We've been asked for a prospecting rover by a planetary-science team at a research institute. They rehearse Moon and Mars surveys on volcanic ground, driving by radio. Their own field technicians will look after it, so most repairs must work with hand tools and parts they can order. We'd build three a year. It's a premium product: reliability comes before cost, but three a year won't pay for big tooling.

They own the instruments. A ground radar antenna (300 x 300 x 170 mm, 5 kg) surveys within 200 mm of the ground, with a wheel that measures distance, and both must be out of the way for travel. A spectrometer head has to sit flat on the ground with no more than 30 N. A magnetic probe is set down for a reading and lifted again. A 2.5 kg panoramic camera goes at least 1.4 m up, and there's a driving camera too. On other campaigns the survey computers come out and up to 160 kg of payload goes in, on M8 fixings at 100 mm pitch.

Aim for 250 kg with instruments and about 1.6 m wide; their trailer has 1.8 m between its sides. It runs on 48 V with 2 kW for driving. Fully loaded it should do 0.4 m/s, climb 20° of loose cinder, and drive three hours on the flat per charge. All wheels stay on the ground with one on a 200 mm stone. With instruments raised, it clears 130 mm. Expect sharp stones, abrasive dust and -10 to +35 °C. It needs an emergency stop on the rover and on the handset, and must hold itself on the slope.

We have what any small special-vehicle builder has: welding, machining, sheet metal, printing, paint and assembly. Outside firms do castings, forgings, mouldings, extrusions, gears, springs, heat treatment and circuit boards.

---

**1. What the ground does to it**
- I estimate the build at 292 kg. With 15 kg of computers out and 160 kg of payload in, it weighs 437 kg, or 4,290 N. That is 1,070 N a wheel, and 2,140 N when one wheel carries its whole side.
- With rolling resistance at 0.15 of the weight, a 20° climb takes 4,290 × (0.342 + 0.15 × 0.94) = 2.07 kN.
- Instrument mounts must take jolts of 3 g. That isn't shown yet: mast, boom and radar frame have to be worked out for it, the mast with its welds at their softened strength.

**2. Four wheels down, without springs**
- A rigid four-wheeler lifts a wheel on a 200 mm stone. Springs would cure that, but the chassis would sink as payload changes, and the instruments need a known height.
- So each side has a rigid walking beam with a 774 mm wheelbase, and a differential gives the chassis the mean of the two beam angles.
- The stone tilts one beam by asin(200/774) = 15°, so each beam turns 7.5° against the chassis. Another 10° of deliberate pitch makes 17.5°. The stops are at 20°.

**3. Pitching the chassis to place the instruments**
- Separate lifts for radar and spectrometer would add powered slides in the dust. Instead the differential is two arms on one pin, with a self-locking 4.5 kN actuator across their tops. Locked, they act as one rocker; the stroke pitches the chassis about ±10°.
- The worst lever is at full nose-up: 120 mm at the actuator against 470 mm at the link. Each link then gets 4,500 × 120/470 = 1.15 kN. Two links at 0.55 m give 1.26 kN m, enough for the 268 kg laden chassis with its centre of mass 0.48 m off the pivots.

**4. One motor a side**
- Steered wheels need four more drives, so it skids. Turning on the spot at a friction of 0.6 takes 4,290 × 0.6 × 0.387 = 996 N m. Over the 1.30 m track that is 766 N, or 210 N m a side, plus 88 N m of rolling.
- The 20° climb needs 2,070 × 0.274/2 = 284 N m a side. With hub motors, each would need all of that when its partner loses grip. One 1 kW motor driving both wheels by chain sends the torque where the grip is.
- The ratio is 60 × 38/13 = 175. The motor could give 3.2 × 175 × 0.8 = 448 N m; the servo drive limits it to 330 continuous and 400 peak.
- At peak the chain pulls 400/0.096 = 4.2 kN. It is a 10B roller chain, running in grease inside the closed beam. Idlers are set from outside.

**5. A pivot that carries load, stop and cables**
- The wheel stands 286 mm outboard of the pivot's middle, so 2,140 N makes a 612 N m tilting moment. If that wheel also skids sideways with 1,280 N, it adds 351 N m of tilt and 495 N m of twist. Bronze bushes 72.8 mm apart then take up to 15.8 kN, which is 7.5 MPa on 70 × 30 mm.
- With a wheel hanging, the stop takes 2,140 × 0.387 = 828 N m. Six 8 mm dowels on a 55 mm circle share it at 5.0 kN each, or 100 MPa in shear.
- The 42CrMo4 trunnion has a 40 mm bore, so the motor cables pass through the axis and hardly move.

**6. Wheels for sharp cinder**
- Air tyres puncture. Each wheel has 30 spring-steel leaves across two aluminium rims, carrying stainless tread plates.
- A leaf bears most when a wheel carries its whole side, 2,140 N, on the end of one plate's flat. In a 4.76 mm leaf that would make 1,660 MPa at the inner rivet holes, against a yield of 1,300, and bend it for good. So the leaves are 6 mm thick: 1,660 × (4.76/6)² = 1,045 MPa. The extra thickness weighs about 9 kg, which the loads here include. It is let into the rims, so the wheel's radius stays 274 mm.

**7. A frame that is also the dust box**
- A welded tube frame would still need panels. Riveted boxes of 1.9 mm 7075-T6 do both jobs; the alloy isn't for welding, hence the rivets.
- The boxes form a U, closed at the front for the electrics and open at the rear for payload. The 4.76 mm tray has 25 holes for M8 screws at 100 mm pitch, centred over the pivots.

**8. Touching the ground gently**
- The boom's nose is bent up 8°, so the spectrometer lands flat at 8° nose-down. It slides 37 mm on two rods against light springs, and either of two switches stops the pitch.
- At the end of the slide, two springs give 16.5 N and the moving head weighs about 8.8 N: 25 N in all.
- If a lone switch failed over a rise, the slide would bottom and the nose lift the front wheels at about 292 × 9.81 × 0.387/1.35 = 820 N. That would put some 0.6 kN in each boom strut. So there are two switches, in series. One that sticks closed doesn't show while the other works: before each campaign the hood comes off, the head is lifted with the stop pressed, and a spanner laid on each switch in turn must leave their circuit open.
- The probe has its own 300 mm slide and meets level ground after 262 mm. An acetal holder sets it off from its steel spring mount.

**9. Radar behind, cameras above**
- The antenna hangs in a hinged frame of phenolic laminate, since metal beside it would disturb the signal. It is lowered by hand; nose-up then brings it close to the ground.
- The cameras sit on a braced mast, whose crossbar is 1,535 mm up when level.

**10. Power and stopping**
- Two 48 V, 26 Ah packs slide in from the rear and are charged in place.
- The stop button, or the handset through the control board, drops the contactor. Spring-applied brakes then close.
- Leads to the lid have slack, so it can be stood on edge. Mast cables run outside the posts to round plugs.

**Making, at three a year**
- Frame sheet: laser cut. Skins and cross walls are bent at 12 mm inside radius, because 7075-T6 cracks on tight bends. Rivet holes are drilled afterwards, so they don't pull oval.
- Chain cases: milled from plate; three sets won't repay a casting pattern.
- Axles, trunnions, barrels, bushes: turned.
- Rims, stars, leaves, tread plates, brackets: laser cut, and bent where needed.
- Mast: sawn tube, welded. Radar frame: routed. Dust hood: printed.
- Bought: gearmotors, actuators, bearings, chains, rod ends, packs, drives. The client supplies the instruments.

**Assembly and service**
1. Rivet the side boxes round their pivots, join them with the cross walls, rivet on the top plates and slide in the packs.
2. Fit seals, electrics and lid.
3. Build each beam on the bench, slide its trunnion in and fix the stop collar from inside.
4. Fit arms, actuator and links.
5. Add tray, deck and radar, then mast and boom.
6. Put the wheels on their hexagons.

One screw frees a wheel; six free an axle with its bearings, but its sprocket must come off first, and for that the beam is taken off the frame and its inboard cover opened. The boom comes off by two lock pins and its struts, once its two leads are freed.

**Check against the brief**
The model below doesn't yet have the handset's safety-rated receiver, nor the stops on the mast posts, the longer struts and the sign. Handset stop, strut clamps and the sums for jolts, leaf fatigue and brakes hold up its release, and so does the weight until the institute has answered.
- 250 kg: missed, estimated 292 kg. Can the institute's trailer and crew take that? If not, the wheels and beams, over half of it, must be lightened.
- About 1.6 m wide: met, 1,610 mm over the motor covers; fits the trailer.
- 48 V, 2 kW: met, two 1 kW motors.
- 0.4 m/s: met, 0.49 m/s at 3,000 rpm.
- 20° climb: torque met, 284 of 330 N m; grip to be tested.
- 200 mm stone: met, 17.5° of 20°.
- 130 mm clearance: met, 152 mm under the beams and 148 mm under the tail at full nose-up. With the chassis level the spectrometer's soft dust skirt is lowest, at 131 mm, and the head itself is at 134 mm; nose-up lifts both.
- Radar within 200 mm: met, 129 to 181 mm at full nose-up.
- Spectrometer, 30 N: met by calculation on level ground, 25 N; over a rise it depends on the two switches in series.
- Probe: met on level ground.
- Camera at 1.4 m: met; the bar is still at 1,469 mm at 10° nose-down, with the camera above it.
- 160 kg payload: carried; a wheel that bears its whole side on the end of one tread plate puts 1,045 MPa in that leaf, which yields at 1,300. That covers a single load; fatigue at the rivet holes has still to be worked out, and the leaf changed if it falls short. The tray sags 11 mm or more with the load spread over its grid of holes, so payload bases should be stiff.
- Three hours: to be tested. 643 N × 0.49 m/s at 70% plus 100 W is 550 W; 2,496 Wh gives about 4.5 hours.
- Radar and distance wheel out of the way for travel: met, folded up by hand.
- Emergency stop: met on the rover, missed on the handset: its stop hangs on the control board, and the handset is still to be chosen and tested. It must come with a safety-rated receiver whose own relay breaks the stop button's line, which feeds both the contactor's coil and the probe's drive, so that a fault on the control board can't keep wheels, pitch or probe moving.
- Dust, temperature: to be tested.
- Holding on the slope: to be tested, once the brakes' torque is specified. At 20° they must hold 4,290 × 0.342 × 0.274/2 = 201 N m a side, or 1.15 N m at each motor.
- Hand-tool repair: met for bolted units. Riveted sheets need a riveter, bearings and pivot bushes a press, and each trunnion is reamed with its case and collar, so those are replaced as a set.
- Cost: not costed.

One hazard stays open: a raised differential arm passes the left boom strut by only about 5 mm, so the strut clamps on the posts must not be set lower. The struts' longest setting, which lowers the boom, uses that gap up, and it can crush a hand. Stops screwed to the posts, once the clamps have been slid on, must hold these higher, where 25 mm stays free for a finger at every setting (ISO 13854). A hand needs 100 mm, which the posts have no room to give, so a sign must keep hands out until the isolator is off. The stops' height and the longer struts have to be worked out.

design.py (build123d, millimetres) builds the pieces and their assembly, and ends with product, the parts list, where each made piece names the folder of its shop programs. Part 1 of 5:

FILE: design.py
"""X runs rearward, y to the rover's right, z up. Sizes on the chassis count from the beam pivots."""

import math
from collections import defaultdict
from contextlib import contextmanager
from functools import cache

from build123d import *


# Stock sheet and plate
T_TREAD, T_SKIN, T_THIN, T_SHIM, T_MID, T_PLATE, T_THICK, T_BLOCK = 1.21, 1.9, 3.04, 3.42, 4.76, 6.35, 15.88, 19.05
MID_R = 7.5  # bend radius in 4.76 plate
MID_BEND = MID_R + T_MID

# Metric screws: pitch and clearance hole
THREAD = {3: 0.5, 4: 0.7, 5: 0.8, 6: 1, 8: 1.25, 10: 1.5, 12: 1.75}
CLEAR = {3: 3.4, 4: 4.5, 5: 5.5, 6: 6.6, 8: 9, 10: 11, 12: 13}
WIDE_WASHER = {6: (6.4, 18, 1.6)}  # ISO 7093: bore, outside, thickness
CLINCH = {5: (6.4, 8.7, 2), 6: (8.7, 11, 4)}  # shank, body, height
RIVET_D, RIVET_HOLE, BOLT_HOLE, POST_HOLE, PIN_HOLE, GLAND_HOLE = 4, 4.1, 8.2, 8.4, 10.1, 20.4

# Running gear
NOSE_DOWN = 7
WHEEL_R, AXLE_X, WHEEL_Y = 274.3, 387, 650
WHEEL_TURN = {"front": -84, "rear": 84}

# Wheel
SLATS, SPOKES = 30, 5
RIM_SEAT, RIM_R, RIM_BORE, RIM_BOLT_R, T_RIM = 257.76, 262.5, 242, 250.5, 12.7
RIM_HALF, LEAF_SCREW = T_MID + T_RIM, T_MID + T_RIM / 2  # two rims clasp the tips of both stars
T_LEAF, LEAF_W, LEAF_TIP_W, LEAF_FLAT, LEAF_L, LEAF_R, CROWN = 6, 44, 15, 18, 104, 20, 4
TREAD_W, TREAD_Y, TREAD_R, LIP, LIP_ANGLE, TONGUE, TONGUE_ANGLE = 32, (-10, 112), 5, 7, 55, 20, 35
TREAD_RIVETS, STAPLE_AT, STAPLE_W = [(-7.5, 38), (7.5, 38), (0, 54)], 86, 20
ROPE_D, ROPE_ROOM, STAPLE_R, STAPLE_HEAD = 3, 3.2, 5, (8, 2.4)
HUB_HALF, HUB_D, HUB_WAIST, HUB_FLANGE, HUB_PILOT, HUB_PCD, HUB_RECESS = 40, 139, 64, 14, 70, 114.3, (56, 24)
STAR_R, STEM_W, STEM_ROOT, FORK, PRONG_W, DISH, DISH_R = 70, 34, 80, 128, 20, 17, 18

# Axle, as distances from the rover's middle plane
SPROCKET_Y, SPROCKET_L, SHAFT_D, KEY_W, KEY_H, KEY_SINK, KEYWAY_DEPTH = 437, 32, 32, 10, 8, 5, 3.3
HEX, HEX_PLAY, HEX_CORNERS = 30, 0.06, 34  # both ends of an axle are hexagons
BEARING_D, BEARING_OD, BEARING_W, BEARING_SHOULDER, BEARING_Y = 35, 72, 17, 42, (478, 565)
BEARING_GRIP = 0.01  # both seats of an ISO 15 bearing 6207, k5 and K7: with a carrier at -10 C they take 21 of the 28 to 46 microns of class C4
SEAL_D, SEAL_W, SEAL_Y, SLEEVE_END = 45, 8, 586, 606
CARRIER_PILOT, CARRIER_FLANGE, CARRIER_NOSE, CARRIER_END, CARRIER_PCD = 84, 126, 86, 594, 108
AXLE_ENDS, DRIVE_HUB_L, DRIVE_KEY = (438, 668), 45, (440, 480)
END_WASHER_D, END_WASHER_BORE, END_WASHER_T = 48, 10.6, 8

# Chain drive, ISO 606 10B
CHAIN_PITCH, ROLLER_D, CHAIN_INSIDE, CHAIN_WIDE, CHAIN_HIGH, CHAIN_PIN = 15.875, 10.16, 9.65, 17, 14.7, (5.08, 19.6)
SMALL_TEETH, LARGE_TEETH, TOOTH_W, TOOTH_TIP, GEAR_RATIO = 13, 38, 9, 4.5, 60
IDLER_D, IDLER_X, IDLER_TRAVEL, IDLER_SLOT = 50, 160, 84, 17  # its travel takes up 36 mm of chain: over two links, or 2.9%
SPINDLE_D, SPINDLE_FOOT_D, SPINDLE_FOOT_T, SLOT_COVER_W = 24, 44, 2.5, 28
CHAIN_PORTS, PORT_THREAD = [(-82, 58), (82, 58)], (20, 1.5)  # over each lower run, to feel its slack and to grease it
LIGHTENING_D, LIGHTENING_R = 44, 57

# Walking beam
CASE_Y, CASE_DEPTH, CASE_PAD, CASE_FLOOR, CASE_WALL = 489, 62, 12, 4, 6.5
CASE_END_R, CASE_TOP, CASE_BOSS, CASE_EAR, CASE_FILLET = 109, (45, 153, 46), 90, 7, 9
MOTOR_Z, MOTOR_PILOT, MOTOR_BOLTS, MOTOR_FLANGE = 140.5, 90, 49.5, 120  # at this height 78 links have 0.3 mm to spare
GEARBOX_W, GEARBOX_L, MOTOR_W, MOTOR_L, MOTOR_CAP_L = 104, 151, 92, 85, 80
HORN, HORN_R = (-560, -48), 22
COVER_Y, COVER_THREAD = CASE_Y - CASE_DEPTH - T_THIN, 15

# Beam pivot
TRUNNION_D, TRUNNION_BORE, TRUNNION_FLANGE, TRUNNION_PCD, COLLAR_PCD = 70, 40, 126, 108, 55
BARREL_D, BARREL_SPIGOT, BARREL_HALF, BARREL_PCD = 124, 88, 51.4, 108
BUSH_OD, BUSH_L, BUSH_FLANGE, END_FLOAT = 78, 30, 5, 0.35
COLLAR_D, DOWEL_D, DOWEL_L, DOWEL_SEAT, DOWEL_DEPTH, DOWEL_HOLE = 96, 8, 28, 7.98, 16, 8.02
BEAM_SWING, STOP_LUG_HALF, STOP_LUG_L = 20, 15, 132
BUFFER_R, BUFFER, BUFFER_WEB, STOP_BLOCK, STOP_BOLTS = 102, (56, 22, 14), 5, (31.75, 28.575), 16
NIPPLE_TURN, NIPPLE_THREAD = -60, 8
DOUBLER_RIVETS = [(s * x, z) for s in (-1, 1) for x, z in ((74, 6), (88, 6), (86, 28), (93, 46), (36, 70), (88, 122), (58, 122), (30, 122))]

# U frame
NOSE, TAIL, CROSS_REAR, FRAME_Y, BOX_W, FRAME_LOW, FRAME_TOP = -523, 602, -309, 410, 92, -18, 176
SKIN_R = 12  # inside radius of the skins and cross walls, which are bent cold in 7075-T6 over a round-nosed punch
FLANGE, RIVET_IN, LID_SCREW_IN, LEDGE, LEDGE_GAP = 25.5, 17.5, 20, 25, 115
BOX_Y, BAY_Y, LID_Z = FRAME_Y - BOX_W / 2, FRAME_Y - BOX_W, FRAME_TOP + T_SKIN
SKIN_BEND, FRAME_MID, CROSS_X = SKIN_R + T_SKIN, (FRAME_LOW + FRAME_TOP) / 2, (NOSE + CROSS_REAR) / 2
RIVET_X = range(-504, 600, 42)
LOW_RIVETS = [x for x in RIVET_X if abs(x) > 75]
WEB_RIVETS, CAP_SCREWS = (19, 59, 99, 139), (19, 139)
BULKHEADS = [(CROSS_REAR, -1), (-135, 1), (135, -1)]  # where each web stands, and which way its flanges point
BELLY_RIVETS, LID_SCREWS = range(-275, 276, 55), range(-285, 286, 114)
LEAD_WAY, LEAD_WAY_D, LEAD_D = (CROSS_X, 95), 36, 8  # battery leads, through skins and bulkheads
LID_TOP, LID_LAP, GASKET, BAY_SEAL_T, SEAL_OVER = LID_Z + T_SKIN, 10, (15, 3), 20, 1  # the lid rests on the side boxes
STAY_FOOT, STAY_RIVETS = (475, 260), [(x, z) for x in (468, 515, 560) for z in (127, 152)]
PACK, PACK_X, PACK_SCREWS, PACK_LIFT = (425, 76, 168), 358, (-170, 0, 170), 6
RUNNER_W, RUNNER_T, RUNNER_PLAY, RUNNER_SCREWS = 36, 10, 0.3, (-120, 120)
SOCKET_NECK, SOCKET_NOSE, PACK_RECESS, POLE = (35, 10), (24, 22), 12, 6  # diameter and length of each; the poles lie above and below the middle
SOCKET_KEY, SOCKET_PEG = 9.5, (22.5, 4)  # the flat on its nose; place and diameter of the peg that clocks it
TRAY_X, TRAY_BOLTS, TRAY_BOLT_Y = (-275, 590), (-255, -150, 160, 350, 550), 302

# Differential: the arms are laid out from their pin, outward and upward
DIFF_X, DIFF_Z, DIFF_PIN_D, DIFF_BUSH_OD, DIFF_GAP = -566, 118, 20, 25, 1  # a leaning link bends its arm toward the front wall
ARM_END, ARM_EYE, ARM_POSTS, EYE_W = (452, 134), (200, 203), [(360, 202), (272, 122), (92, 4)], 32
STAGGER = T_PLATE + DIFF_GAP
SEAT_D, SEAT_T, SEAT_L, SEAT_PCD, SEAT_PILOT = 80, 11, 24, 62, 32
PITCH_TRAVEL, PITCH_LEVEL = (-28, 117), 56
PITCH_TUBE, PITCH_TUBE_R, PITCH_MOTOR_END, PITCH_TIE, PITCH_LEAD_ROOM = 48, 7, 238, 285, 7.4  # the actuator's leads leave the end of its motor, and are tied side by side behind its tube
PITCH_LEADS = [(s * PITCH_LEAD_ROOM / 2, -(PITCH_TUBE + PITCH_LEAD_ROOM) / 2) for s in (-1, 1)]
ROD_ENDS = {12: (36, 10, 24, 32, 10, 30, 58), 8: (24, 9, 16, 12, 8, 20, 42)}  # head, race, ball, width, bore, to the nut, to the tip
THIN_NUT = {12: 6, 8: 4}
ROD_D = 19.05

# Mast, laid out from the bolts in its feet
MAST_FOOT, MAST_LEAN, MAST_H, POST_D, POST_WALL, POST_ENDS = (-456, 212), 10, 1065, 57.15, 3, (-20, 1097)
BAR_D, BAR_WALL, BAR_L, BAR_HOLE = 41.275, 3, 1524, 41.5
BOX_WALL, BOX_R, CRUSH_GAP = 3, 4, 0.05  # square tube, and the play at each end of a sleeve in it
FOOT_L, FOOT_PAD_W, FOOT_SCREWS = 110, 48, [(x, y) for x in (-42, 42) for y in (-14, 14)]
BRACE, STAY_TOP, CLAMP_Z, CLAMP_EAR, CLAMP_HALF = (125, 150), (56, 975), 510, 60, 10
STAY_D, STAY_WALL, PLUG_L, PLUG_SPIGOT = 28.575, 1.6, 22, 25
STRUT_FOOT, STRUT_TUBE_L, STRUT_LAP = (-858, 44, 54), 420, 110
SADDLE_SCREWS, SADDLE_FOOT = 13, 9  # beyond the tube's radius; thickness
PANO_Y, PANO_TILT, PANO_BACK, PANO_SADDLES = -20, -21, 48, (-52, 52)
SENDER_Y, SENDER_SADDLES, VIDEO_Y, PLUG_Z = 565, (-48, 48), 262, 828
SHELF_Z, SHELF_FLANGE = 456, 50
POST_TIES, POST_LEAD, MAST_LEAD_D = (130, 380), 135, 6  # heights; where the lead runs round the post

# Spectrometer boom
BOOM_PIN, BOOM_Y, BOOM_Z, BOOM_TUBE, BOOM_ROOT, BOOM_TIP = (-569, 0), 276, 13, 50.8, (-612, 222), (-862, 40)
BOOM_BOLTS, TONGUE_SCREWS, EAR_SCREWS, LUG_SCREWS = (25, 105, 185, 250), (-604, -640), (4, 31), (-830, -864)
EAR_Y = (BOOM_Y - T_THICK - 0.3, BOOM_Y + T_THICK + 0.3)
NOSE_FOLD, NOSE_R, NOSE_HALF, NOSE_L, TOUCH_DOWN = -888, 20, 66, 156, 8  # the nose is bent up by the pitch at which the spectrometer meets level ground

# The spectrometer and its sprung slide, laid out from the underside of the nose, on the head's axis
HEAD_OUT, HEAD_L, HEAD_BLOCK, HEAD_BODY, HEAD_BOSS = 80, 124, (80, 68, 38), 54, (30, 2)
HEAD_SCREWS, HEAD_WAY, HEAD_WAY_D = [(x, y) for x in (-33.5, 33.5) for y in (-22, 22)], (58, 0), 20
GUIDES, GUIDE_D, GUIDE_L = [(0, -48), (0, 48)], 10, 88
BUSHING_D, BUSHING_L, BUSHING_FLANGE, BUSHING_SCREWS = 19, 29, 6, 14.5  # LMH10UU
SPRING_WIRE, SPRING_D, SPRING_COILS, SPRING_FREE = 0.8, 13, 12, 72
SWITCHES, SWITCH_D, SWITCH_L = [(54, -28), (54, 28)], 12, 32
BRIDGE_Z = T_MID + BUSHING_FLANGE
YOKE_Z = BRIDGE_Z - GUIDE_L
HEAD_Z, SPRING_L = YOKE_Z + HEAD_BLOCK[2], GUIDE_L - BUSHING_L
HEAD_TRAVEL = -HEAD_Z - HEAD_BOSS[1]  # the end of the pitch range takes 35 of it on level ground
HOOD_WALL, HOOD_SCREWS, FILM = 2.4, [(34, 46), (-56, 0)], 0.4
HOOD = [(-8, -98, 170, 94), (16, -102, 160, 98), (42, -92, 115, 83), (64.4, -78, 86, 69)]  # z, from x, to x, half width
SKIRT, SKIRT_OVAL, PLEAT = [(-154, -9, 94), (-104, -6, 83), (-52, -2, 75), (0, 1.5, 65)], 1.17, 0.07  # z, x of the middle, half width; length to width; how far the pleats stand out

# Payload in the bay and on the deck
PAYLOAD_KG, TRAY_Z = 160, FRAME_LOW + T_MID  # the full payload is centred over the beam pivots, in place of the laptop case and the avionics
PAYLOAD_MOUNTS = [(x, y) for x in range(-200, 201, 100) for y in range(-200, 201, 100)]  # M8 at 100
CASE_AT, CASE_SIZE, CASE_SCREWS = (-5, -85), (470, 310, 203), [(x, y) for x in (-170, 170) for y in (-90, 90)]
AVIONICS_AT, AVIONICS_SIZE, AVIONICS_LEG = (-120, 218), (270, 175, 190), 150
AVIONICS_LEGS = [(x, y) for x in (-110, 70) for y in (-60, 15)]
PROBE_AT, PROBE_LEAN, PROBE_STROKE, PROBE_SCREWS, PROBE_HALF = (228, 200, 180), 10, 300, (-70, 70), 27
PROBE_FOOT, PROBE_END, HOLDER_L, PROBE_L = [(175, 132), (300, 132)], -103, 24, 36
MOUNT_D, MOUNT_L, MOUNT_SOCKET, MOUNT_STUD = 24, 32, 8, 10
RAIL, DECK_X, DECK_HALF, DECK_TOP, DECK_BOLTS = 38.1, (312, 634), 403, 353, (335, 445, 580)
DECK_Z = LID_Z + RAIL
DECK_UNITS = {"Radar unit": ((460, -185), (80, 0)), "Accelerometer": ((385, 120), (30, 0)), "Handheld": ((420, 285), (60, 0))}  # middle; half the pitch of two screws

# Radar frame, laid out lowered: rearward and upward from its hinge
RADAR_HINGE, RADAR_Y, RADAR_SWING, RADAR = (672, 275), -226, 100, (300, 300, 170)
RADAR_KNEE, RADAR_TIP, RADAR_HEEL, RADAR_TOE = (624, 53), (616, 120), (665, -255), (385, -228)
RADAR_CHORD, RADAR_RUNNER, RADAR_EDGE = 25, 19, 8
RADAR_AT, RADAR_SCREWS, RADAR_LEG = (495, -105), [(400, -42), (590, -42)], (0, -170)
RADAR_BARS, RADAR_BAR_W = (320, 585), 60
STOP_R, SLEEVE_D, SLEEVE_L, SLEEVE_FLANGE, LUG_FOOT = 45, 16, 5.2, 3, [(-36, 22), (36, 22)]
RADAR_STOP = (STOP_R * math.cos(math.radians(RADAR_SWING / 2)), -STOP_R * math.sin(math.radians(RADAR_SWING / 2)))
SURVEY_Y, SURVEY_UP, SURVEY_SWING, SURVEY_L, SURVEY_END, SURVEY_R = 238, 87, 140, 570, 22, 165
STRAP_AT, BACK_HOLES = (545, 240), [(y, z) for y in (-290, -220, -150, -10, 60, 130, 340) for z in (270, 325)]
ENCODER_LEAD_D, ENCODER_WAY, ENCODER_GLAND, ARM_TIES = 4, (130, 270), (12, 12, 22), (200, 460)  # its gland lies beside the hinge's axis: thread, its length, height
ENCODER_LEAD_OUT, ARM_TIE_W = (RAIL + ENCODER_LEAD_D) / 2 + 0.2, 4.8
PROBE_REACH, TRAVERSE, TOUCH = 262, 900, (-12, 6)  # where the probe meets level ground; a stretch of survey; pitch and head slide for a reading
# On level ground, for strokes of the pitch actuator: the angle of the beam pivots, and that at which the survey wheel trails
STANCES = {-12: (1.34, SURVEY_SWING), -9: (1.01, SURVEY_SWING), 10: (-1.15, SURVEY_SWING), 32: (-3.81, 137.4), 56: (-6.97, 129.2), 78: (-10.17, 120.9), 98: (-13.45, 112.9), 117: (-17.01, 104.3)}

# Electrics in the cross member: middle, size, half the pitch of two screws
UNITS = {"Servo drive": ((CROSS_X, 236), (140, 88, 46), 50), "Contactor": ((-455, -140), (72, 62, 62), 26), "Battery combiner": ((-376, -146), (76, 76, 40), 28),
         "Fuse block": ((CROSS_X, -84), (130, 34, 30), 50), "Converter": ((CROSS_X, 152), (118, 60, 32), 45), "Receiver": ((CROSS_X, 92), (62, 36, 18), 22)}
BOARD, BOARD_AT, BOARD_HOLES, STANDOFF = (130, 100, 1.6), (CROSS_X, -10), [(-60, -45), (26, -45), (60, -45), (-60, 45), (0, 45), (60, 45)], 12  # the USB plug has a free way
BOARD_PLUGS = {"supply": (-40, 40), "receiver": (14, 40), "right drive": (-16, 40), "probe": (40, 40), "stop": (16, -40), "coil": (-20, -40), "left drive": (-42, -40), "pitch": (40, -40),
               "contact": (-46, -27), "probe position": (44, -14)}
STOP_AT, AERIAL_AT, ISOLATOR_AT, LID_GLANDS = (-470, 43), (-465, 157), (-455, -105), [(-372, y) for y in (-215, -40, 30, 112, 71)]
CHARGE_AT, FRONT_GLAND = (-460, -205), (190, 24)
WALL_GLANDS = {"left power": (-256, 84), "right power": (256, 84), "left signal": (-218, 104), "right signal": (218, 104), "probe": (96, 40), "probe position": (60, 40), "avionics": (132, 40)}
COLLAR_WAY_D = 32  # for the grommet round the motor cable

# The keyed sockets of the instruments, each in its unit's own frame: foot, and the way it faces
PORT_D, PORT_L = 16, 20
PORTS = {"Laptop case": [((-235, y, 100), (-1, 0, 0)) for y in (-110, -70, 110)], "Avionics box": [((x, -87.5, 120), (0, -1, 0)) for x in (-90, -40, 10)],
         "Radar unit": [((x, 125, 34), (0, 1, 0)) for x in (-70, 10, 60)], "Handheld": [((x, -50, 20), (0, -1, 0)) for x in (-50, -10)],
         "Transmitter": [((x, -108, -34), (0, -1, 0)) for x in (-55, 55)], "Pano base": [((0, -66, 14), (0, -1, 0))], "Video camera": [((-68, 0, -122), (0, 0, -1))],
         "Actuator housing": [((PITCH_MOTOR_END, -54, z), (1, 0, 0)) for z in (-14, 14)], "Probe motor": [((0, y, 60), (0, 0, -1)) for y in (9, -9)]}


# Sizes that follow from those above

def polar(radius, angle, about=(0, 0)):
    return about[0] + radius * math.cos(math.radians(angle)), about[1] + radius * math.sin(math.radians(angle))


def ring(radius, count, start=0, about=(0, 0)):
    return [polar(radius, start + 360 * k / count, about) for k in range(count)]


def bearing_of(a, b):
    return math.degrees(math.atan2(b[1] - a[1], b[0] - a[0]))


def between(a, b, distance):
    """The point at that distance from a, toward b."""
    return polar(distance, bearing_of(a, b), a)


def tangents(circles):
    """The straight runs of a band round circles (x, y, r), which are listed anticlockwise."""
    runs = []
    for a, b in zip(circles, circles[1:] + circles[:1]):
        angle = bearing_of(a, b) - math.degrees(math.acos((a[2] - b[2]) / math.dist(a[:2], b[:2])))
        runs.append((polar(a[2], angle, a), polar(b[2], angle, b)))
    return runs


def pitch_radius(teeth):
    return CHAIN_PITCH / 2 / math.sin(math.pi / teeth)


def case_circles(grow):
    x, z, r = CASE_TOP
    return [(-AXLE_X, 0, CASE_END_R + grow), (AXLE_X, 0, CASE_END_R + grow), (x, z, r + grow), (-x, z, r + grow)]


def cover_screws():
    low, slope, top, _ = tangents(case_circles(CASE_WALL))
    half = [(x, low[0][1]) for x in (52, 156, 260, 364)] + [polar(CASE_END_R + CASE_WALL, a, (AXLE_X, 0)) for a in (-60, 0, 55)] + [between(*slope, d) for d in (70, 175, 280)]
    return half + [(-x, z) for x, z in half] + [(0, top[0][1])]


def idler_way():
    """Middle of the rear chain's idler: against the lower run, and at the far end of its slot."""
    a, b = tangents([(0, MOTOR_Z, pitch_radius(SMALL_TEETH)), (AXLE_X, 0, pitch_radius(LARGE_TEETH))])[0]
    return [polar((IDLER_D + CHAIN_HIGH) / 2 + 0.8 - travel, bearing_of(a, b) - 90, between(a, b, IDLER_X)) for travel in (0, IDLER_TRAVEL)]


COVER_SCREWS, IDLER_WAY, RIM_BOLTS = cover_screws(), idler_way(), ring(RIM_BOLT_R, SLATS, 90 / SPOKES)
IDLER_L = CASE_DEPTH - CASE_PAD - SPINDLE_FOOT_T - 0.5
PAD_Y, COLLAR_Y = CASE_Y - CASE_PAD, BOX_Y - BARREL_HALF - BUSH_FLANGE - END_FLOAT

LEVEL = Pos(0, 0, WHEEL_R)
CHASSIS = LEVEL * Rot(0, -NOSE_DOWN, 0)
MAST = Pos(MAST_FOOT[0], 0, MAST_FOOT[1]) * Rot(0, MAST_LEAN, 0)
HEAD = Pos(NOSE_FOLD, 0, BOOM_Z + T_MID + NOSE_R) * Rot(0, TOUCH_DOWN, 0) * Pos(-HEAD_OUT, 0, -T_MID - NOSE_R)


def moved(frame, point):
    return (frame * Pos(*point)).position


def link_ends(s):
    return Vector(DIFF_X, s * ARM_END[0], DIFF_Z + ARM_END[1]), moved(Rot(0, NOSE_DOWN, 0), (HORN[0], s * ARM_END[0], HORN[1]))


def stay_ends(s):
    half = ROD_ENDS[8][3] / 2
    return Vector(STAY_FOOT[0], s * (FRAME_Y - half), STAY_FOOT[1]), moved(MAST, (STAY_TOP[0], s * (BOX_Y + T_PLATE / 2 + half), STAY_TOP[1]))


def clamp_place(s):
    """The post clamp on side s, turned so that its ear lies along the strut."""
    foot = moved(MAST.inverse(), (STRUT_FOOT[0], s * STRUT_FOOT[1], STRUT_FOOT[2]))
    post, aside = (0, s * BOX_Y), CLAMP_HALF + ROD_ENDS[8][3] / 2
    turn = bearing_of(post, (foot.X, foot.Y)) - s * math.degrees(math.asin(aside / math.dist(post, (foot.X, foot.Y))))
    return MAST * Pos(*post, CLAMP_Z) * Rot(0, 0, turn)


def strut_ends(s):
    return Vector(STRUT_FOOT[0], s * STRUT_FOOT[1], STRUT_FOOT[2]), moved(clamp_place(s), (CLAMP_EAR, s * (CLAMP_HALF + ROD_ENDS[8][3] / 2), 0))


def span(ends, size):
    """The length left between two rod ends of that size and their lock nuts."""
    return (ends[1] - ends[0]).length - 2 * (ROD_ENDS[size][5] + THIN_NUT[size])


LINK_L, STAY_L = span(link_ends(1), 12), span(stay_ends(1), 8) - 2 * PLUG_L
STRUT_ROD_L = span(strut_ends(1), 8) - PLUG_L - STRUT_TUBE_L + STRUT_LAP
STRUT_ANGLE = bearing_of(*[(p.X, p.Y) for p in strut_ends(1)])
BOOM_TOP, BOOM_TUBE_L = BOOM_Z + T_MID, round(math.dist(BOOM_ROOT, BOOM_TIP))
RADAR_BAR_SCREWS = [between((0, 0), RADAR_KNEE, d + k * RADAR_BAR_W / 4) for d in RADAR_BARS for k in (-1, 1)]


# Features that many pieces share

LOW = (Align.CENTER, Align.CENTER, Align.MIN)
HIGH = (Align.CENTER, Align.CENTER, Align.MAX)


def at(origin, z=(0, 0, 1), x=None):
    return Location(Plane(origin, x_dir=x, z_dir=z))


def outline(*corners):
    """A closed sketch through corners (x, y), or (x, y, radius) where they are rounded."""
    with BuildSketch() as sketch:
        Polygon(*[c[:2] for c in corners], align=None)
        for x, y, radius in [c for c in corners if len(c) > 2]:
            fillet(sketch.vertices().sort_by_distance((x, y, 0))[0], radius)
    return sketch.sketch


def panel(x0, x1, y0, y1, radius=0):
    return outline(*[(x, y, radius) if radius else (x, y) for x, y in ((x0, y0), (x1, y0), (x1, y1), (x0, y1))])


def both_sides(*corners):
    """Corners on one side of the x axis, and their mirror images."""
    return outline(*corners, *[(c[0], -c[1], *c[2:]) for c in reversed(corners) if c[1]])


def band(circles):
    """The sketch inside a band round circles (x, y, r), which are listed anticlockwise."""
    runs = tangents(circles)
    with BuildSketch() as sketch:
        with BuildLine():
            for (x, y, r), before, after in zip(circles, runs[-1:] + runs, runs):
                start = bearing_of((x, y), before[1])
                CenterArc((x, y), r, start, (bearing_of((x, y), after[0]) - start) % 360)
                Line(*after)
        make_face()
    return sketch.sketch


def stroke(a, b, width):
    return band([(*a, width / 2), (*b, width / 2)])


def blended(sketch, radius):
    """The sketch with all its sharp corners rounded."""
    face = sketch.faces()[0]
    ways = defaultdict(list)
    for edge in face.edges():
        for end in (0, 1):
            ways[tuple(round(v, 3) for v in edge.position_at(end))].append(edge.tangent_at(end))
    sharp = [p for p, (a, b) in ways.items() if abs(a.dot(b)) < 0.9995]
    return face.fillet_2d(radius, [face.vertices().sort_by_distance(p)[0] for p in sharp])


def cut_sheet(sketch, thickness, plane=Plane.XY, mode=Mode.ADD):
    extrude(plane * sketch, thickness, dir=plane.z_dir, mode=mode)


def turn(*corners, mode=Mode.ADD):
    """Revolves a half section about z: corners (radius, z), or (radius, z, chamfer)."""
    points = []
    for before, corner, after in zip(corners[-1:] + corners, corners, corners[1:] + corners[:1]):
        points += [between(corner, before, corner[2]), between(corner, after, corner[2])] if len(corner) > 2 else [corner]
    revolve(Plane.XZ * outline(*points), Axis.Z, mode=mode)


def holes(points, d, plane=Plane.XY, depth=None):
    """Holes square to the plane: right through, or depth to each side of it."""
    with Locations(*[plane.location * Pos(*p) for p in points]):
        Cylinder(d / 2, 2 * (depth or 700), mode=Mode.SUBTRACT)


def tapped(places, d, depth):
    """Blind tapped holes that go down from each place, drilled three pitches deeper than the thread."""
    core, drilled = round(d - THREAD[d] + 0.01, 1) / 2, depth + 3 * THREAD[d]
    hole = Solid.revolve((Plane.XZ * outline((0, 1), (0, -drilled - 0.6 * core), (core, -drilled), (core, -depth), (d / 2, -depth), (d / 2, 1))).face(), 360, Axis.Z)
    add([place * hole for place in places], mode=Mode.SUBTRACT)


def fold(plane, a, b, angle, radius, thickness):
    """Bends the sheet that lies on plane along its edge a-b, and gives the plane of the flange, whose y runs away to the left of a-b."""
    start, end, up = plane.from_local_coords(a), plane.from_local_coords(b), plane.z_dir * thickness
    edge, rise = Plane(start, x_dir=end - start, z_dir=plane.z_dir), thickness + radius if angle > 0 else -radius
    revolve(Face(Wire.make_polygon([start, end, end + up, start + up])), Axis(start + plane.z_dir * rise, edge.x_dir * math.copysign(1, angle)), abs(angle))
    return Plane(edge.location * Pos(0, 0, rise) * Rot(angle, 0, 0) * Pos(0, 0, -rise))


def flange(a, b, length, radius, thickness, angle=90, plane=Plane.XY, corner=2):
    """A plain flange along a-b; gives its plane."""
    beyond, width = fold(plane, a, b, angle, radius, thickness), math.dist(a, b)
    cut_sheet(outline((0, 0), (width, 0), (width, length, corner), (0, length, corner)), thickness, beyond)
    return beyond


def keyway():
    """A DIN 6885 keyway in a hub's bore, toward +x."""
    with Locations((SHAFT_D / 2, 0)):
        Box(2 * KEYWAY_DEPTH, KEY_W, 400, mode=Mode.SUBTRACT)


def hexagon(flats, z0, z1, mode=Mode.ADD):
    cut_sheet(outline(*ring(flats / math.sqrt(3), 6)), z1 - z0, Plane.XY.offset(z0), mode)


def countersunk(places, d):
    """Seats of ISO 10642 screws, down from each place."""
    head, bore = 1.12 * d, CLEAR[d] / 2
    seat = Solid.revolve((Plane.XZ * outline((0, 0), (head, 0), (bore, bore - head), (bore, -2 * d), (0, -2 * d))).face(), 360, Axis.Z)
    add([place * seat for place in places], mode=Mode.SUBTRACT)


def key_seat(z0, z1):
    """DIN 6885 seat in a shaft, toward +x."""
    plane = Plane((SHAFT_D / 2 - KEY_SINK, 0, 0), x_dir=(0, 0, 1), z_dir=(1, 0, 0))
    cut_sheet(stroke((z0 + KEY_W / 2, 0), (z1 - KEY_W / 2, 0), KEY_W), KEY_H, plane, Mode.SUBTRACT)


def tooth_gap(teeth):
    """The gap of a chain sprocket that lies toward +x: a seat for the roller, and flanks struck from the next rollers."""
    radius, seat = pitch_radius(teeth), ROLLER_D / 2 + 0.1
    here, beside, half = (radius, 0), polar(radius, 360 / teeth), []
    for lift in (0, 20, 40):
        half.append(polar(CHAIN_PITCH - seat, bearing_of(beside, here) + lift, beside))
    other = [(x, -y) for x, y in half]
    with BuildSketch() as gap:
        with BuildLine():
            ThreePointArc(other[0], (radius - seat, 0), half[0])
            ThreePointArc(*half)
            ThreePointArc(*other)
            Line(half[2], other[2])
        make_face()
    return gap.face()


def tooth_gaps(teeth):
    return Sketch([Rot(0, 0, 360 * k / teeth) * tooth_gap(teeth) for k in range(teeth)])


def tip_radius(teeth):
    return round(pitch_radius(teeth) * math.cos(math.pi / teeth) + TOOTH_TIP, 1)


def crumpled(rows, wall=0):
    """Sections of a faceted cover: rows (z, from x, to x, half width), rippled by turns, above a straight hem."""
    faces = []
    for k, (z, x0, x1, half) in enumerate(rows):
        corners = []
        for n, (u, v) in enumerate(ring(1, 14)):
            full = (1 - 0.09 * ((n + k) % 2)) / (abs(u) ** 3 + abs(v) ** 3) ** (1 / 3)
            corners.append(((x0 + x1) / 2 + u * full * ((x1 - x0) / 2 - wall), v * full * (half - wall)))
        faces.append((Plane.XY.offset(z) * outline(*corners)).face())
    return [Pos(0, 0, -3 - wall) * faces[0], *faces]


def pleated(rows, wall=0):
    """Sections of the skirt, from its hem upward."""
    corners = []
    for n, (u, v) in enumerate(ring(1, 20)):
        full = (1 + PLEAT * (n % 2)) / (abs(u) ** 3 + abs(v) ** 3) ** (1 / 3)
        corners.append((u * full * SKIRT_OVAL, v * full))
    rims = [(Plane.XY.offset(min(z, -wall)) * outline(*[(x + u * half, v * half) for u, v in corners])).wire() for z, x, half in rows]
    return [Face(rim.offset_2d(-wall, Kind.INTERSECTION) if wall else rim) for rim in rims]


def arc_slot(start, swing):
    """The slot in which a stop sleeve swings about the origin."""
    path = Edge.make_three_point_arc(*[polar(STOP_R, start + swing * k / 2) for k in range(3)])
    return Face(Wire([path]).offset_2d(SLEEVE_D / 2 + 0.1))


# Wheels

def leaf_planes():
    """The two arms of a leaf, each with its origin on the centre line."""
    return [Rot(0, 0, a) * Pos(0, LEAF_FLAT, -LEAF_R) * Rot(-CROWN, 0, 0) * Pos(0, 0, LEAF_R) for a in (0, 180)]


def make_spring_leaf():
    """Lies under two tread plates, and lets them give to a stone; it is screwed to both rims

    A laden side's whole 2140 N at the end of one plate's flat gives 910 MPa at the rim's edge, 1045 MPa at the inner rivet holes
    and 8 kN in the far screw. The steel yields at 1300 MPa, and the screw's proof load is 13 kN.
    """
    half, tip = LEAF_W / 2, LEAF_TIP_W / 2
    with BuildPart() as part:
        cut_sheet(panel(-half, half, -LEAF_FLAT, LEAF_FLAT), T_LEAF)
        for s in (1, -1):
            arm = fold(Plane.XY, (-s * half, s * LEAF_FLAT), (s * half, s * LEAF_FLAT), -CROWN, LEAF_R, T_LEAF)
            cut_sheet(outline((0, 0), (LEAF_W, 0), (half + tip, LEAF_L, 6), (half - tip, LEAF_L, 6)), T_LEAF, arm)
            holes([(half + x, y) for x, y in tread_holes()], RIVET_HOLE, arm, T_LEAF + 1)
        countersunk(leaf_screws(), 6)
    return part.part


def leaf_screws():
    return [Pos(0, s * LEAF_SCREW, T_LEAF) for s in (1, -1)]


def tread_holes():
    return TREAD_RIVETS + [(0, STAPLE_AT + k * STAPLE_W / 2) for k in (-1, 1)]


def staple(top):
    """A U of wire under a leaf's top, which is at z = 0; its legs stand along y."""
    half, low = STAPLE_W / 2, -T_LEAF - ROPE_ROOM - RIVET_D / 2
    with BuildPart() as part:
        with BuildLine(Plane.YZ) as wire:
            FilletPolyline((-half, top), (-half, low), (half, low), (half, top), radius=STAPLE_R)
        with BuildSketch(Plane(wire.line @ 0, z_dir=wire.line % 0)):
            Circle(RIVET_D / 2)
        sweep(path=wire.line)
    return part.part


def make_rope_staple():
    """Holds the rope to a leaf; both legs are upset over the tread plate, and its back is then pinched on the rope."""
    head, high = STAPLE_HEAD
    with BuildPart() as part:
        add(staple(T_TREAD))
        with Locations(*[(0, k * STAPLE_W / 2, T_TREAD) for k in (-1, 1)]):
            Cone(head / 2, RIVET_D / 2 - 0.4, high, align=LOW)
    return part.part


def make_tread_plate():
    half, (y0, y1) = TREAD_W / 2, TREAD_Y
    with BuildPart() as part:
        cut_sheet(panel(-half, half, y0, y1), T_TREAD)
        flange((-half, y0), (-half, y1 - 4), LIP, TREAD_R, T_TREAD, LIP_ANGLE, corner=4)
        flange((half, y1 - 4), (half, y0), LIP, TREAD_R, T_TREAD, LIP_ANGLE, corner=4)
        flange((-half, y1), (half, y1), TONGUE, TREAD_R, T_TREAD, -TONGUE_ANGLE, corner=15)
        holes(tread_holes(), RIVET_HOLE)
    return part.part


def rim_bolts(spoked):
    """One between each two leaves: through the tips of the stars, or through a spacer."""
    return [p for k, p in enumerate(RIM_BOLTS) if (k % (SLATS // SPOKES // 2) == 0) == spoked]


def make_rim():
    """Its holes are plain and tapped by turns: turned over, it takes the other rim's screws."""
    with BuildPart() as part:
        with BuildSketch():
            Circle(RIM_R)
            Circle(RIM_BORE, mode=Mode.SUBTRACT)
            with PolarLocations(RIM_SEAT + 5, SLATS):
                Rectangle(10, LEAF_W + 0.4, mode=Mode.SUBTRACT)
        extrude(amount=T_RIM)
        holes(RIM_BOLTS[::2], CLEAR[5])
        holes(RIM_BOLTS[1::2], 5)
        with Locations((0, 0, T_RIM / 2)), PolarLocations((RIM_SEAT + RIM_BORE) / 2, SLATS):
            Cylinder(3, 30, rotation=(0, 90, 0), mode=Mode.SUBTRACT)  # M6
    return part.part


def make_rim_spacer():
    with BuildPart() as part:
        turn((CLEAR[5] / 2, 0), (5.25, 0, 0.4), (5.25, 2 * T_MID, 0.4), (CLEAR[5] / 2, 2 * T_MID))
    return part.part


def make_star():
    """Hub ring and five forked spokes, dished down to the wheel's middle plane."""
    bend, half = math.radians(DISH), STEM_W / 2
    arcs = 2 * DISH_R + T_MID
    slope = (HUB_HALF - arcs * (1 - math.cos(bend))) / math.sin(bend)
    reach = STEM_ROOT + arcs * math.sin(bend) + slope * math.cos(bend)
    tip_u, tip_v = polar(RIM_BOLT_R, 90 / SPOKES)
    fork, inner, outer = FORK - STEM_ROOT, tip_v - PRONG_W / 2 - 4, tip_v + PRONG_W / 2 - 2
    with BuildPart() as part:
        with BuildSketch() as hub:
            Circle(STAR_R)
            with PolarLocations(STEM_ROOT / 2, SPOKES):
                Rectangle(STEM_ROOT, STEM_W)
            fillet([v for v in hub.vertices() if math.hypot(v.X, v.Y) < STAR_R + 0.1 and abs(v.Y) > 1], 8)
        extrude(amount=T_MID)
        for k in range(SPOKES):
            base = Plane.XY.rotated((0, 0, 360 * k / SPOKES))
            spoke = fold(base, (STEM_ROOT, half), (STEM_ROOT, -half), -DISH, DISH_R, T_MID)
            prong = [(half, 0), (half, fork - 8, 30), (outer, slope - 6), (outer, slope), (inner, slope), (inner - 7, slope - 12)]
            cut_sheet(outline(*[(half + p[0], *p[1:]) for p in prong], (half, fork + 6, 6), *[(half - p[0], *p[1:]) for p in reversed(prong)]), T_MID, spoke)
            holes([(half, fork - 10)], 8, spoke, 8)
            for v0, v1, v in ((inner, outer, tip_v), (-outer, -inner, -tip_v)):
                pad = fold(spoke, (half + v0, slope), (half + v1, slope), DISH, DISH_R, T_MID)
                cut_sheet(outline((0, 0), (v1 - v0, 0), (v1 - v0, tip_u - reach + 8, 8), (0, tip_u - reach + 8, 8)), T_MID, pad)
        holes([(0, 0)], HUB_PILOT + 0.4)
        holes(ring(HUB_PCD / 2, SPOKES), CLEAR[12])
        holes(rim_bolts(True), CLEAR[5])
    return part.part


def make_wheel_hub():
    end, inner, (recess_d, recess) = WHEEL_Y - SLEEVE_END, HUB_HALF - HUB_FLANGE, HUB_RECESS
    side = [(HUB_PILOT / 2, end, 0.8), (HUB_PILOT / 2, HUB_HALF), (HUB_D / 2, HUB_HALF, 1), (HUB_D / 2, inner), (HUB_WAIST / 2, inner)]
    with BuildPart() as part:
        turn((HEX / 2 - 0.2, -end, 1.2), *[(c[0], -c[1], *c[2:]) for c in side], *reversed(side), (recess_d / 2, end, 1), (recess_d / 2, end - recess), (HEX / 2 - 0.2, end - recess))
        holes(ring(HUB_PCD / 2, SPOKES), 12)  # five M12 on 114.3
        hexagon(HEX, -end, end, Mode.SUBTRACT)
    return part.part


# Axles and chain drive; z is the distance from the rover's middle plane

def axle_hexagons():
    return [(AXLE_ENDS[0], SPROCKET_Y + SPROCKET_L + 1), (SLEEVE_END - 1, AXLE_ENDS[1])]


def make_axle():
    """From quenched and tempered bar. A side's whole 400 N m presses its flats with 95 MPa in the sprocket, and with 48 in the wheel's hub."""
    (inner, outer), end, seat = BEARING_Y, HEX_CORNERS / 2, (BEARING_D + BEARING_GRIP) / 2
    (y0, low), (high, y1) = axle_hexagons()
    with BuildPart() as part:
        turn((0, y0), (end, y0, 2.5), (end, low), (seat, low + 2), (seat, inner + BEARING_W), (BEARING_SHOULDER / 2, inner + BEARING_W, 0.5), (BEARING_SHOULDER / 2, outer, 0.5), (seat, outer), (seat, high - 2), (end, high), (end, y1, 2.5), (0, y1))
        tapped([at((0, 0, y0), (0, 0, -1)), at((0, 0, y1))], 10, 22)
        for z0, z1 in axle_hexagons():
            with BuildSketch(Plane.XY.offset(z0)):
                Circle(BEARING_SHOULDER / 2)
                RegularPolygon((HEX - HEX_PLAY) / 2, 6, major_radius=False, mode=Mode.SUBTRACT)
            extrude(amount=z1 - z0, mode=Mode.SUBTRACT)
    return part.part


def make_bearing_carrier():
    (inner, outer), seat, top = BEARING_Y, (BEARING_OD - BEARING_GRIP) / 2, CASE_Y + 10
    with BuildPart() as part:
        turn((seat, PAD_Y, 0.8), (CARRIER_PILOT / 2 - 0.025, PAD_Y, 0.8), (CARRIER_PILOT / 2 - 0.025, CASE_Y), (CARRIER_FLANGE / 2, CASE_Y, 0.5), (CARRIER_FLANGE / 2, top, 1), (CARRIER_NOSE / 2, top),
             (CARRIER_NOSE / 2, CARRIER_END, 1), (seat, CARRIER_END, 0.8), (seat, outer), (32.5, outer), (32.5, inner + BEARING_W), (seat, inner + BEARING_W))
        holes(ring(CARRIER_PCD / 2, 6), CLEAR[8])
    return part.part


def make_seal_sleeve():
    """Runs under the lip seal; its flinger throws grit off the carrier's nose."""
    y0, bore = BEARING_Y[1] + BEARING_W, BEARING_D / 2 + 0.04
    with BuildPart() as part:
        turn((bore, y0, 0.5), (SEAL_D / 2, y0, 1), (SEAL_D / 2, CARRIER_END + 1), (40, CARRIER_END + 1), (40, CARRIER_END + 4, 0.5), (SEAL_D / 2, CARRIER_END + 4), (SEAL_D / 2, SLEEVE_END, 0.5), (bore, SLEEVE_END, 0.5))
    return part.part


def spacer(bore, outside, length, edge=0.4):
    with BuildPart() as part:
        turn((bore / 2, 0, edge), (outside / 2, 0, edge), (outside / 2, length, edge), (bore / 2, length, edge))
    return part.part


def make_axle_spacer():
    return spacer(BEARING_D + 0.1, 44, BEARING_Y[0] - SPROCKET_Y - SPROCKET_L)


def make_end_washer():
    with BuildPart() as part:
        turn((END_WASHER_BORE / 2, 0), (END_WASHER_D / 2, 0, 0.5), (END_WASHER_D / 2, END_WASHER_T, 1), (11.2, END_WASHER_T), (END_WASHER_BORE / 2, END_WASHER_T - 5.9))  # seat of an ISO 10642 M10
    return part.part


def make_axle_sprocket():
    tip = tip_radius(LARGE_TEETH)
    with BuildPart() as part:
        turn((HEX / 2 - 0.2, 0, 1.2), (tip, 0, 1), (tip, TOOTH_W, 1), (28, TOOTH_W), (28, SPROCKET_L, 1), (HEX / 2 - 0.2, SPROCKET_L, 1.2))
        cut_sheet(tooth_gaps(LARGE_TEETH), TOOTH_W, mode=Mode.SUBTRACT)
        holes(ring(LIGHTENING_R, 6), LIGHTENING_D)
        hexagon(HEX, 0, SPROCKET_L, Mode.SUBTRACT)
    return part.part


def make_drive_sprocket():
    """Its long hub bears the gearbox's 137 N m with 95 MPa on the key."""
    tip, waist = tip_radius(SMALL_TEETH), 24
    with BuildPart() as part:
        turn((SHAFT_D / 2, 0, 1), (tip, 0, 1), (tip, TOOTH_W), (waist, TOOTH_W), (waist, SPROCKET_L - TOOTH_W), (tip, SPROCKET_L - TOOTH_W), (tip, SPROCKET_L, 1),
             (waist, SPROCKET_L), (waist, DRIVE_HUB_L, 1), (SHAFT_D / 2, DRIVE_HUB_L, 1))
        cut_sheet(tooth_gaps(SMALL_TEETH), SPROCKET_L, mode=Mode.SUBTRACT)
        keyway()
    return part.part


def make_idler():
    return spacer(SPINDLE_D + 0.3, IDLER_D, IDLER_L, 1)


def make_idler_spindle():
    """Slides in a slot of the chain case; it is set and clamped from outside, between the wheels. Its foot lies within the idler, clear of the chain's pins."""
    pilot, low, r, top = IDLER_SLOT / 2 - 0.2, 2 - CASE_PAD, SPINDLE_D / 2, SPINDLE_FOOT_T + IDLER_L
    with BuildPart() as part:
        turn((0, low), (pilot, low, 0.5), (pilot, 0), (SPINDLE_FOOT_D / 2, 0), (SPINDLE_FOOT_D / 2, SPINDLE_FOOT_T, 1), (r, SPINDLE_FOOT_T), (r, top, 1), (0, top))
        tapped([at((0, 0, low), (0, 0, -1))], 10, 28)
    return part.part


def make_slot_cover():
    """Bridges the idler's slot, and keeps it shut at every setting."""
    with BuildPart() as part:
        cut_sheet(stroke((-IDLER_TRAVEL, 0), (IDLER_TRAVEL, 0), SLOT_COVER_W), T_MID)
        holes([(0, 0)], END_WASHER_BORE)
    return part.part


def idler_slots(width):
    return [stroke(*[(s * x, z) for x, z in IDLER_WAY], width) for s in (1, -1)]


# Walking beams

def case_outline(horn):
    with BuildSketch() as sketch:
        add(band(case_circles(CASE_WALL)))
        with Locations(*COVER_SCREWS):
            Circle(CASE_EAR)
        if horn:
            add(band([(*HORN, HORN_R), (-AXLE_X, -10, 62)]))
    return blended(sketch.sketch, CASE_FILLET)


def case_pockets():
    """Where the floor is thin: between the pads of the bearings, idlers and gearbox."""
    with BuildSketch() as sketch:
        add(band(case_circles(0)))
        with Locations((-AXLE_X, 0), (AXLE_X, 0)):
            Circle(68, mode=Mode.SUBTRACT)
        Rectangle(2 * IDLER_WAY[1][0] + SPINDLE_FOOT_D + 4, 500, mode=Mode.SUBTRACT)
        add(stroke((-AXLE_X, 0), (AXLE_X, 0), 16), mode=Mode.SUBTRACT)
    return [blended(face, CASE_FILLET) for face in sketch.faces()]


@cache
def make_right_chain_case():
    """Hogged out of plate, with z = 0 on its outboard face."""
    with BuildPart() as part:
        cut_sheet(case_outline(horn=True), CASE_PAD)
        cut_sheet(case_outline(horn=False), CASE_DEPTH)
        cut_sheet(band(case_circles(0)), CASE_DEPTH, Plane.XY.offset(CASE_PAD), Mode.SUBTRACT)
        for pocket in case_pockets():
            cut_sheet(pocket, CASE_PAD, Plane.XY.offset(CASE_FLOOR), Mode.SUBTRACT)
        Cylinder(CASE_BOSS / 2, CASE_DEPTH, align=LOW)
        holes([(0, 0)], TRUNNION_D)
        holes([(-AXLE_X, 0), (AXLE_X, 0)], CARRIER_PILOT)
        holes([(0, MOTOR_Z)], MOTOR_PILOT)
        for slot in idler_slots(IDLER_SLOT):
            cut_sheet(slot, CASE_PAD, mode=Mode.SUBTRACT)
        holes(case_screws(), 8)
        holes(flange_dowels(), DOWEL_HOLE)
        holes(CHAIN_PORTS, PORT_THREAD[0])
        holes([HORN], PIN_HOLE)
        tapped([Pos(x, z, CASE_DEPTH) for x, z in COVER_SCREWS], 6, COVER_THREAD)
    return part.part


def gearbox_screws():
    return [(x, MOTOR_Z + z) for x in (-MOTOR_BOLTS, MOTOR_BOLTS) for z in (-MOTOR_BOLTS, MOTOR_BOLTS)]


def case_screws():
    return [*ring(CARRIER_PCD / 2, 6, 0, (AXLE_X, 0)), *ring(CARRIER_PCD / 2, 6, 0, (-AXLE_X, 0)), *ring(TRUNNION_PCD / 2, 6), *gearbox_screws()]

def make_left_chain_case():
    return mirror(make_right_chain_case(), Plane.XZ)


def make_case_cover():
    """Bedded on liquid gasket; the chains run in grease."""
    with BuildPart() as part:
        cut_sheet(case_outline(horn=True), T_THIN)
        holes([(0, 0)], TRUNNION_D + 0.5)
        holes(COVER_SCREWS, CLEAR[6])
        holes([HORN], PIN_HOLE)
    return part.part


def collar_dowels():
    return ring(COLLAR_PCD / 2, 6, 30)


def flange_dowels():
    return ring(TRUNNION_PCD / 2, 3, 90)


def make_trunnion():
    """Hollow, for the motor's cables; z is the distance from the rover's middle plane

    Three dowels in its flange pass the stop collar's torque to the chain case. Their holes are reamed through both, and the two stay a pair.
    """
    journal = TRUNNION_D / 2 - 0.025
    with BuildPart() as part:
        turn((TRUNNION_BORE / 2, COLLAR_Y, 1), (journal, COLLAR_Y, 1), (journal, CASE_Y), (TRUNNION_FLANGE / 2, CASE_Y, 0.5), (TRUNNION_FLANGE / 2, CASE_Y + 10, 1), (TRUNNION_BORE / 2, CASE_Y + 10, 2))
        holes(ring(TRUNNION_PCD / 2, 6), CLEAR[8])
        holes(flange_dowels(), DOWEL_SEAT)
        tapped([at((x, y, COLLAR_Y), (0, 0, -1)) for x, y in ring(COLLAR_PCD / 2, 6)], 8, 18)
        holes(collar_dowels(), DOWEL_SEAT, Plane.XY.offset(COLLAR_Y), DOWEL_DEPTH)
    return part.part


def make_pivot_barrel():
    """Spans the side box, and seats both bushes; grease goes in between them, and drives dust out at their ends"""
    half, bore = BOX_W / 2, BUSH_OD / 2
    side = [(bore, BARREL_HALF, 1), (BARREL_SPIGOT / 2, BARREL_HALF, 0.5), (BARREL_SPIGOT / 2, half), (BARREL_D / 2, half, 0.5)]
    with BuildPart() as part:
        turn(*[(c[0], -c[1], *c[2:]) for c in side], *reversed(side))
        tapped([at((x, y, s * half), (0, 0, s)) for x, y in ring(BARREL_PCD / 2, 6) for s in (1, -1)], 8, 18)
        holes([(0, 0)], 6, Plane.YZ.offset(BARREL_D / 2), NIPPLE_THREAD)  # M6
        holes([(0, 0)], 6 - THREAD[6], Plane.YZ.offset(BARREL_D / 2), BARREL_D / 2)
    return part.part


def flanged_bush(bore, outside, length, flange_d, flange_t, edge):
    """Its flange stands on z = 0, its body points down."""
    with BuildPart() as part:
        turn((bore / 2, -length, edge), (outside / 2, -length, edge), (outside / 2, 0), (flange_d / 2, 0), (flange_d / 2, flange_t), (bore / 2, flange_t, edge))
    return part.part


def make_pivot_bush():
    return flanged_bush(TRUNNION_D + 0.1, BUSH_OD + 0.09, BUSH_L, BARREL_SPIGOT, BUSH_FLANGE, 0.8)


def make_thrust_washer():
    with BuildPart() as part:
        Cylinder(COLLAR_D / 2, T_SHIM, align=LOW)
        holes([(0, 0)], TRUNNION_D + 0.4)
    return part.part


def make_stop_collar():
    """Holds the trunnion in; its lug, toward +y, meets the buffers

    With a wheel in the air six dowels bear its torque, so that the screws only clamp.
    Its dowel holes are reamed together with its trunnion's, and the two stay a pair.
    """
    with BuildPart() as part:
        with BuildSketch() as sketch:
            Circle(COLLAR_D / 2)
            add(panel(-STOP_LUG_HALF, STOP_LUG_HALF, 0, STOP_LUG_L, 2))
            fillet([v for v in sketch.vertices() if 0 < v.Y < COLLAR_D / 2 and abs(v.X) < 2 * STOP_LUG_HALF], 20)
        extrude(amount=T_BLOCK)
        holes([(0, 0)], COLLAR_WAY_D)
        holes(ring(COLLAR_PCD / 2, 6), CLEAR[8])
        holes(collar_dowels(), DOWEL_HOLE)
    return part.part


def stop_face(way):
    """The seat of a buffer, as (x, z) and the angle of the lug that lies on it; way is 1 ahead of the lug, -1 behind it."""
    angle = 90 + way * BEAM_SWING
    return polar(STOP_LUG_HALF + BUFFER[2], angle + way * 90, polar(BUFFER_R, angle)), angle


def stop_bolts():
    faces = [(way, *stop_face(way)) for way in (1, -1)]
    return [polar(STOP_BLOCK[0] / 2, angle + way * 90, polar(k * STOP_BOLTS, angle, seat)) for way, seat, angle in faces for k in (1, -1)]


def buffer_rise():
    """From the doubler's face to the middle of the collar."""
    return BAY_Y - T_MID - COLLAR_Y + T_BLOCK / 2


def make_stop_block():
    """Carries a buffer on its face at y = 0, and stands with z = 0 on the doubler"""
    (wide, high), half = STOP_BLOCK, BUFFER[0] / 2
    with BuildPart() as part:
        cut_sheet(panel(-half, half, -wide, 0), high)
        holes([(k * STOP_BOLTS, -wide / 2) for k in (1, -1)], PIN_HOLE)
        tapped([at((0, 0, buffer_rise()), (0, 1, 0))], 6, 14)
    return part.part


def make_pivot_doubler():
    with BuildPart() as part:
        cut_sheet(band([(0, 0, BARREL_D / 2 + 4), (90, 2, 12), (89, 118, 14), (-89, 118, 14), (-90, 2, 12)]), T_MID)
        holes([(0, 0)], BARREL_SPIGOT + 0.3)
        holes(ring(BARREL_PCD / 2, 6), CLEAR[8])
        holes(stop_bolts(), PIN_HOLE + 0.3)
        holes(DOUBLER_RIVETS, RIVET_HOLE)
        holes([(0, 92)], 44)
    return part.part


# U frame: skins lie with x rearward and y up, and their flanges toward the inside of the box

def bulkhead_rivets():
    return [(x + way * RIVET_IN, z) for x, way in [(NOSE, 1), *BULKHEADS] for z in WEB_RIVETS]


def skin(inner):
    """Its bends run across the grain, and its rivet holes are drilled after bending."""
    low, high, gap = FRAME_LOW + SKIN_BEND, FRAME_TOP - SKIN_BEND, BARREL_D / 2 + 2
    with BuildPart() as part:
        cut_sheet(panel(NOSE, TAIL, low, high), T_SKIN)
        for a, b in (((NOSE, high), (TAIL, high)), ((TAIL, low), (gap, low)), ((-gap, low), (NOSE, low))):
            flange(a, b, FLANGE - SKIN_BEND, SKIN_R, T_SKIN)
        holes([(0, 0)], BARREL_D + 1, depth=T_SKIN)
        holes([(x, RIVET_IN) for x in RIVET_X], RIVET_HOLE, Plane.XZ.offset(-FRAME_TOP), 4)
        holes([(x, RIVET_IN) for x in LOW_RIVETS], RIVET_HOLE, Plane.XZ.offset(-FRAME_LOW), 4)
        holes(bulkhead_rivets() + DOUBLER_RIVETS + ([] if inner else STAY_RIVETS), RIVET_HOLE)
        holes([(TAIL - RIVET_IN, z) for z in CAP_SCREWS], CLEAR[5])
        if inner:
            holes(stop_bolts(), CLEAR[10])
            holes([LEAD_WAY], LEAD_WAY_D)
    return part.part


@cache
def make_right_outer_skin():
    return skin(inner=False)


def make_left_outer_skin():
    return mirror(make_right_outer_skin(), Plane.XZ)


@cache
def make_left_inner_skin():
    return skin(inner=True)


def make_right_inner_skin():
    return mirror(make_left_inner_skin(), Plane.XZ)
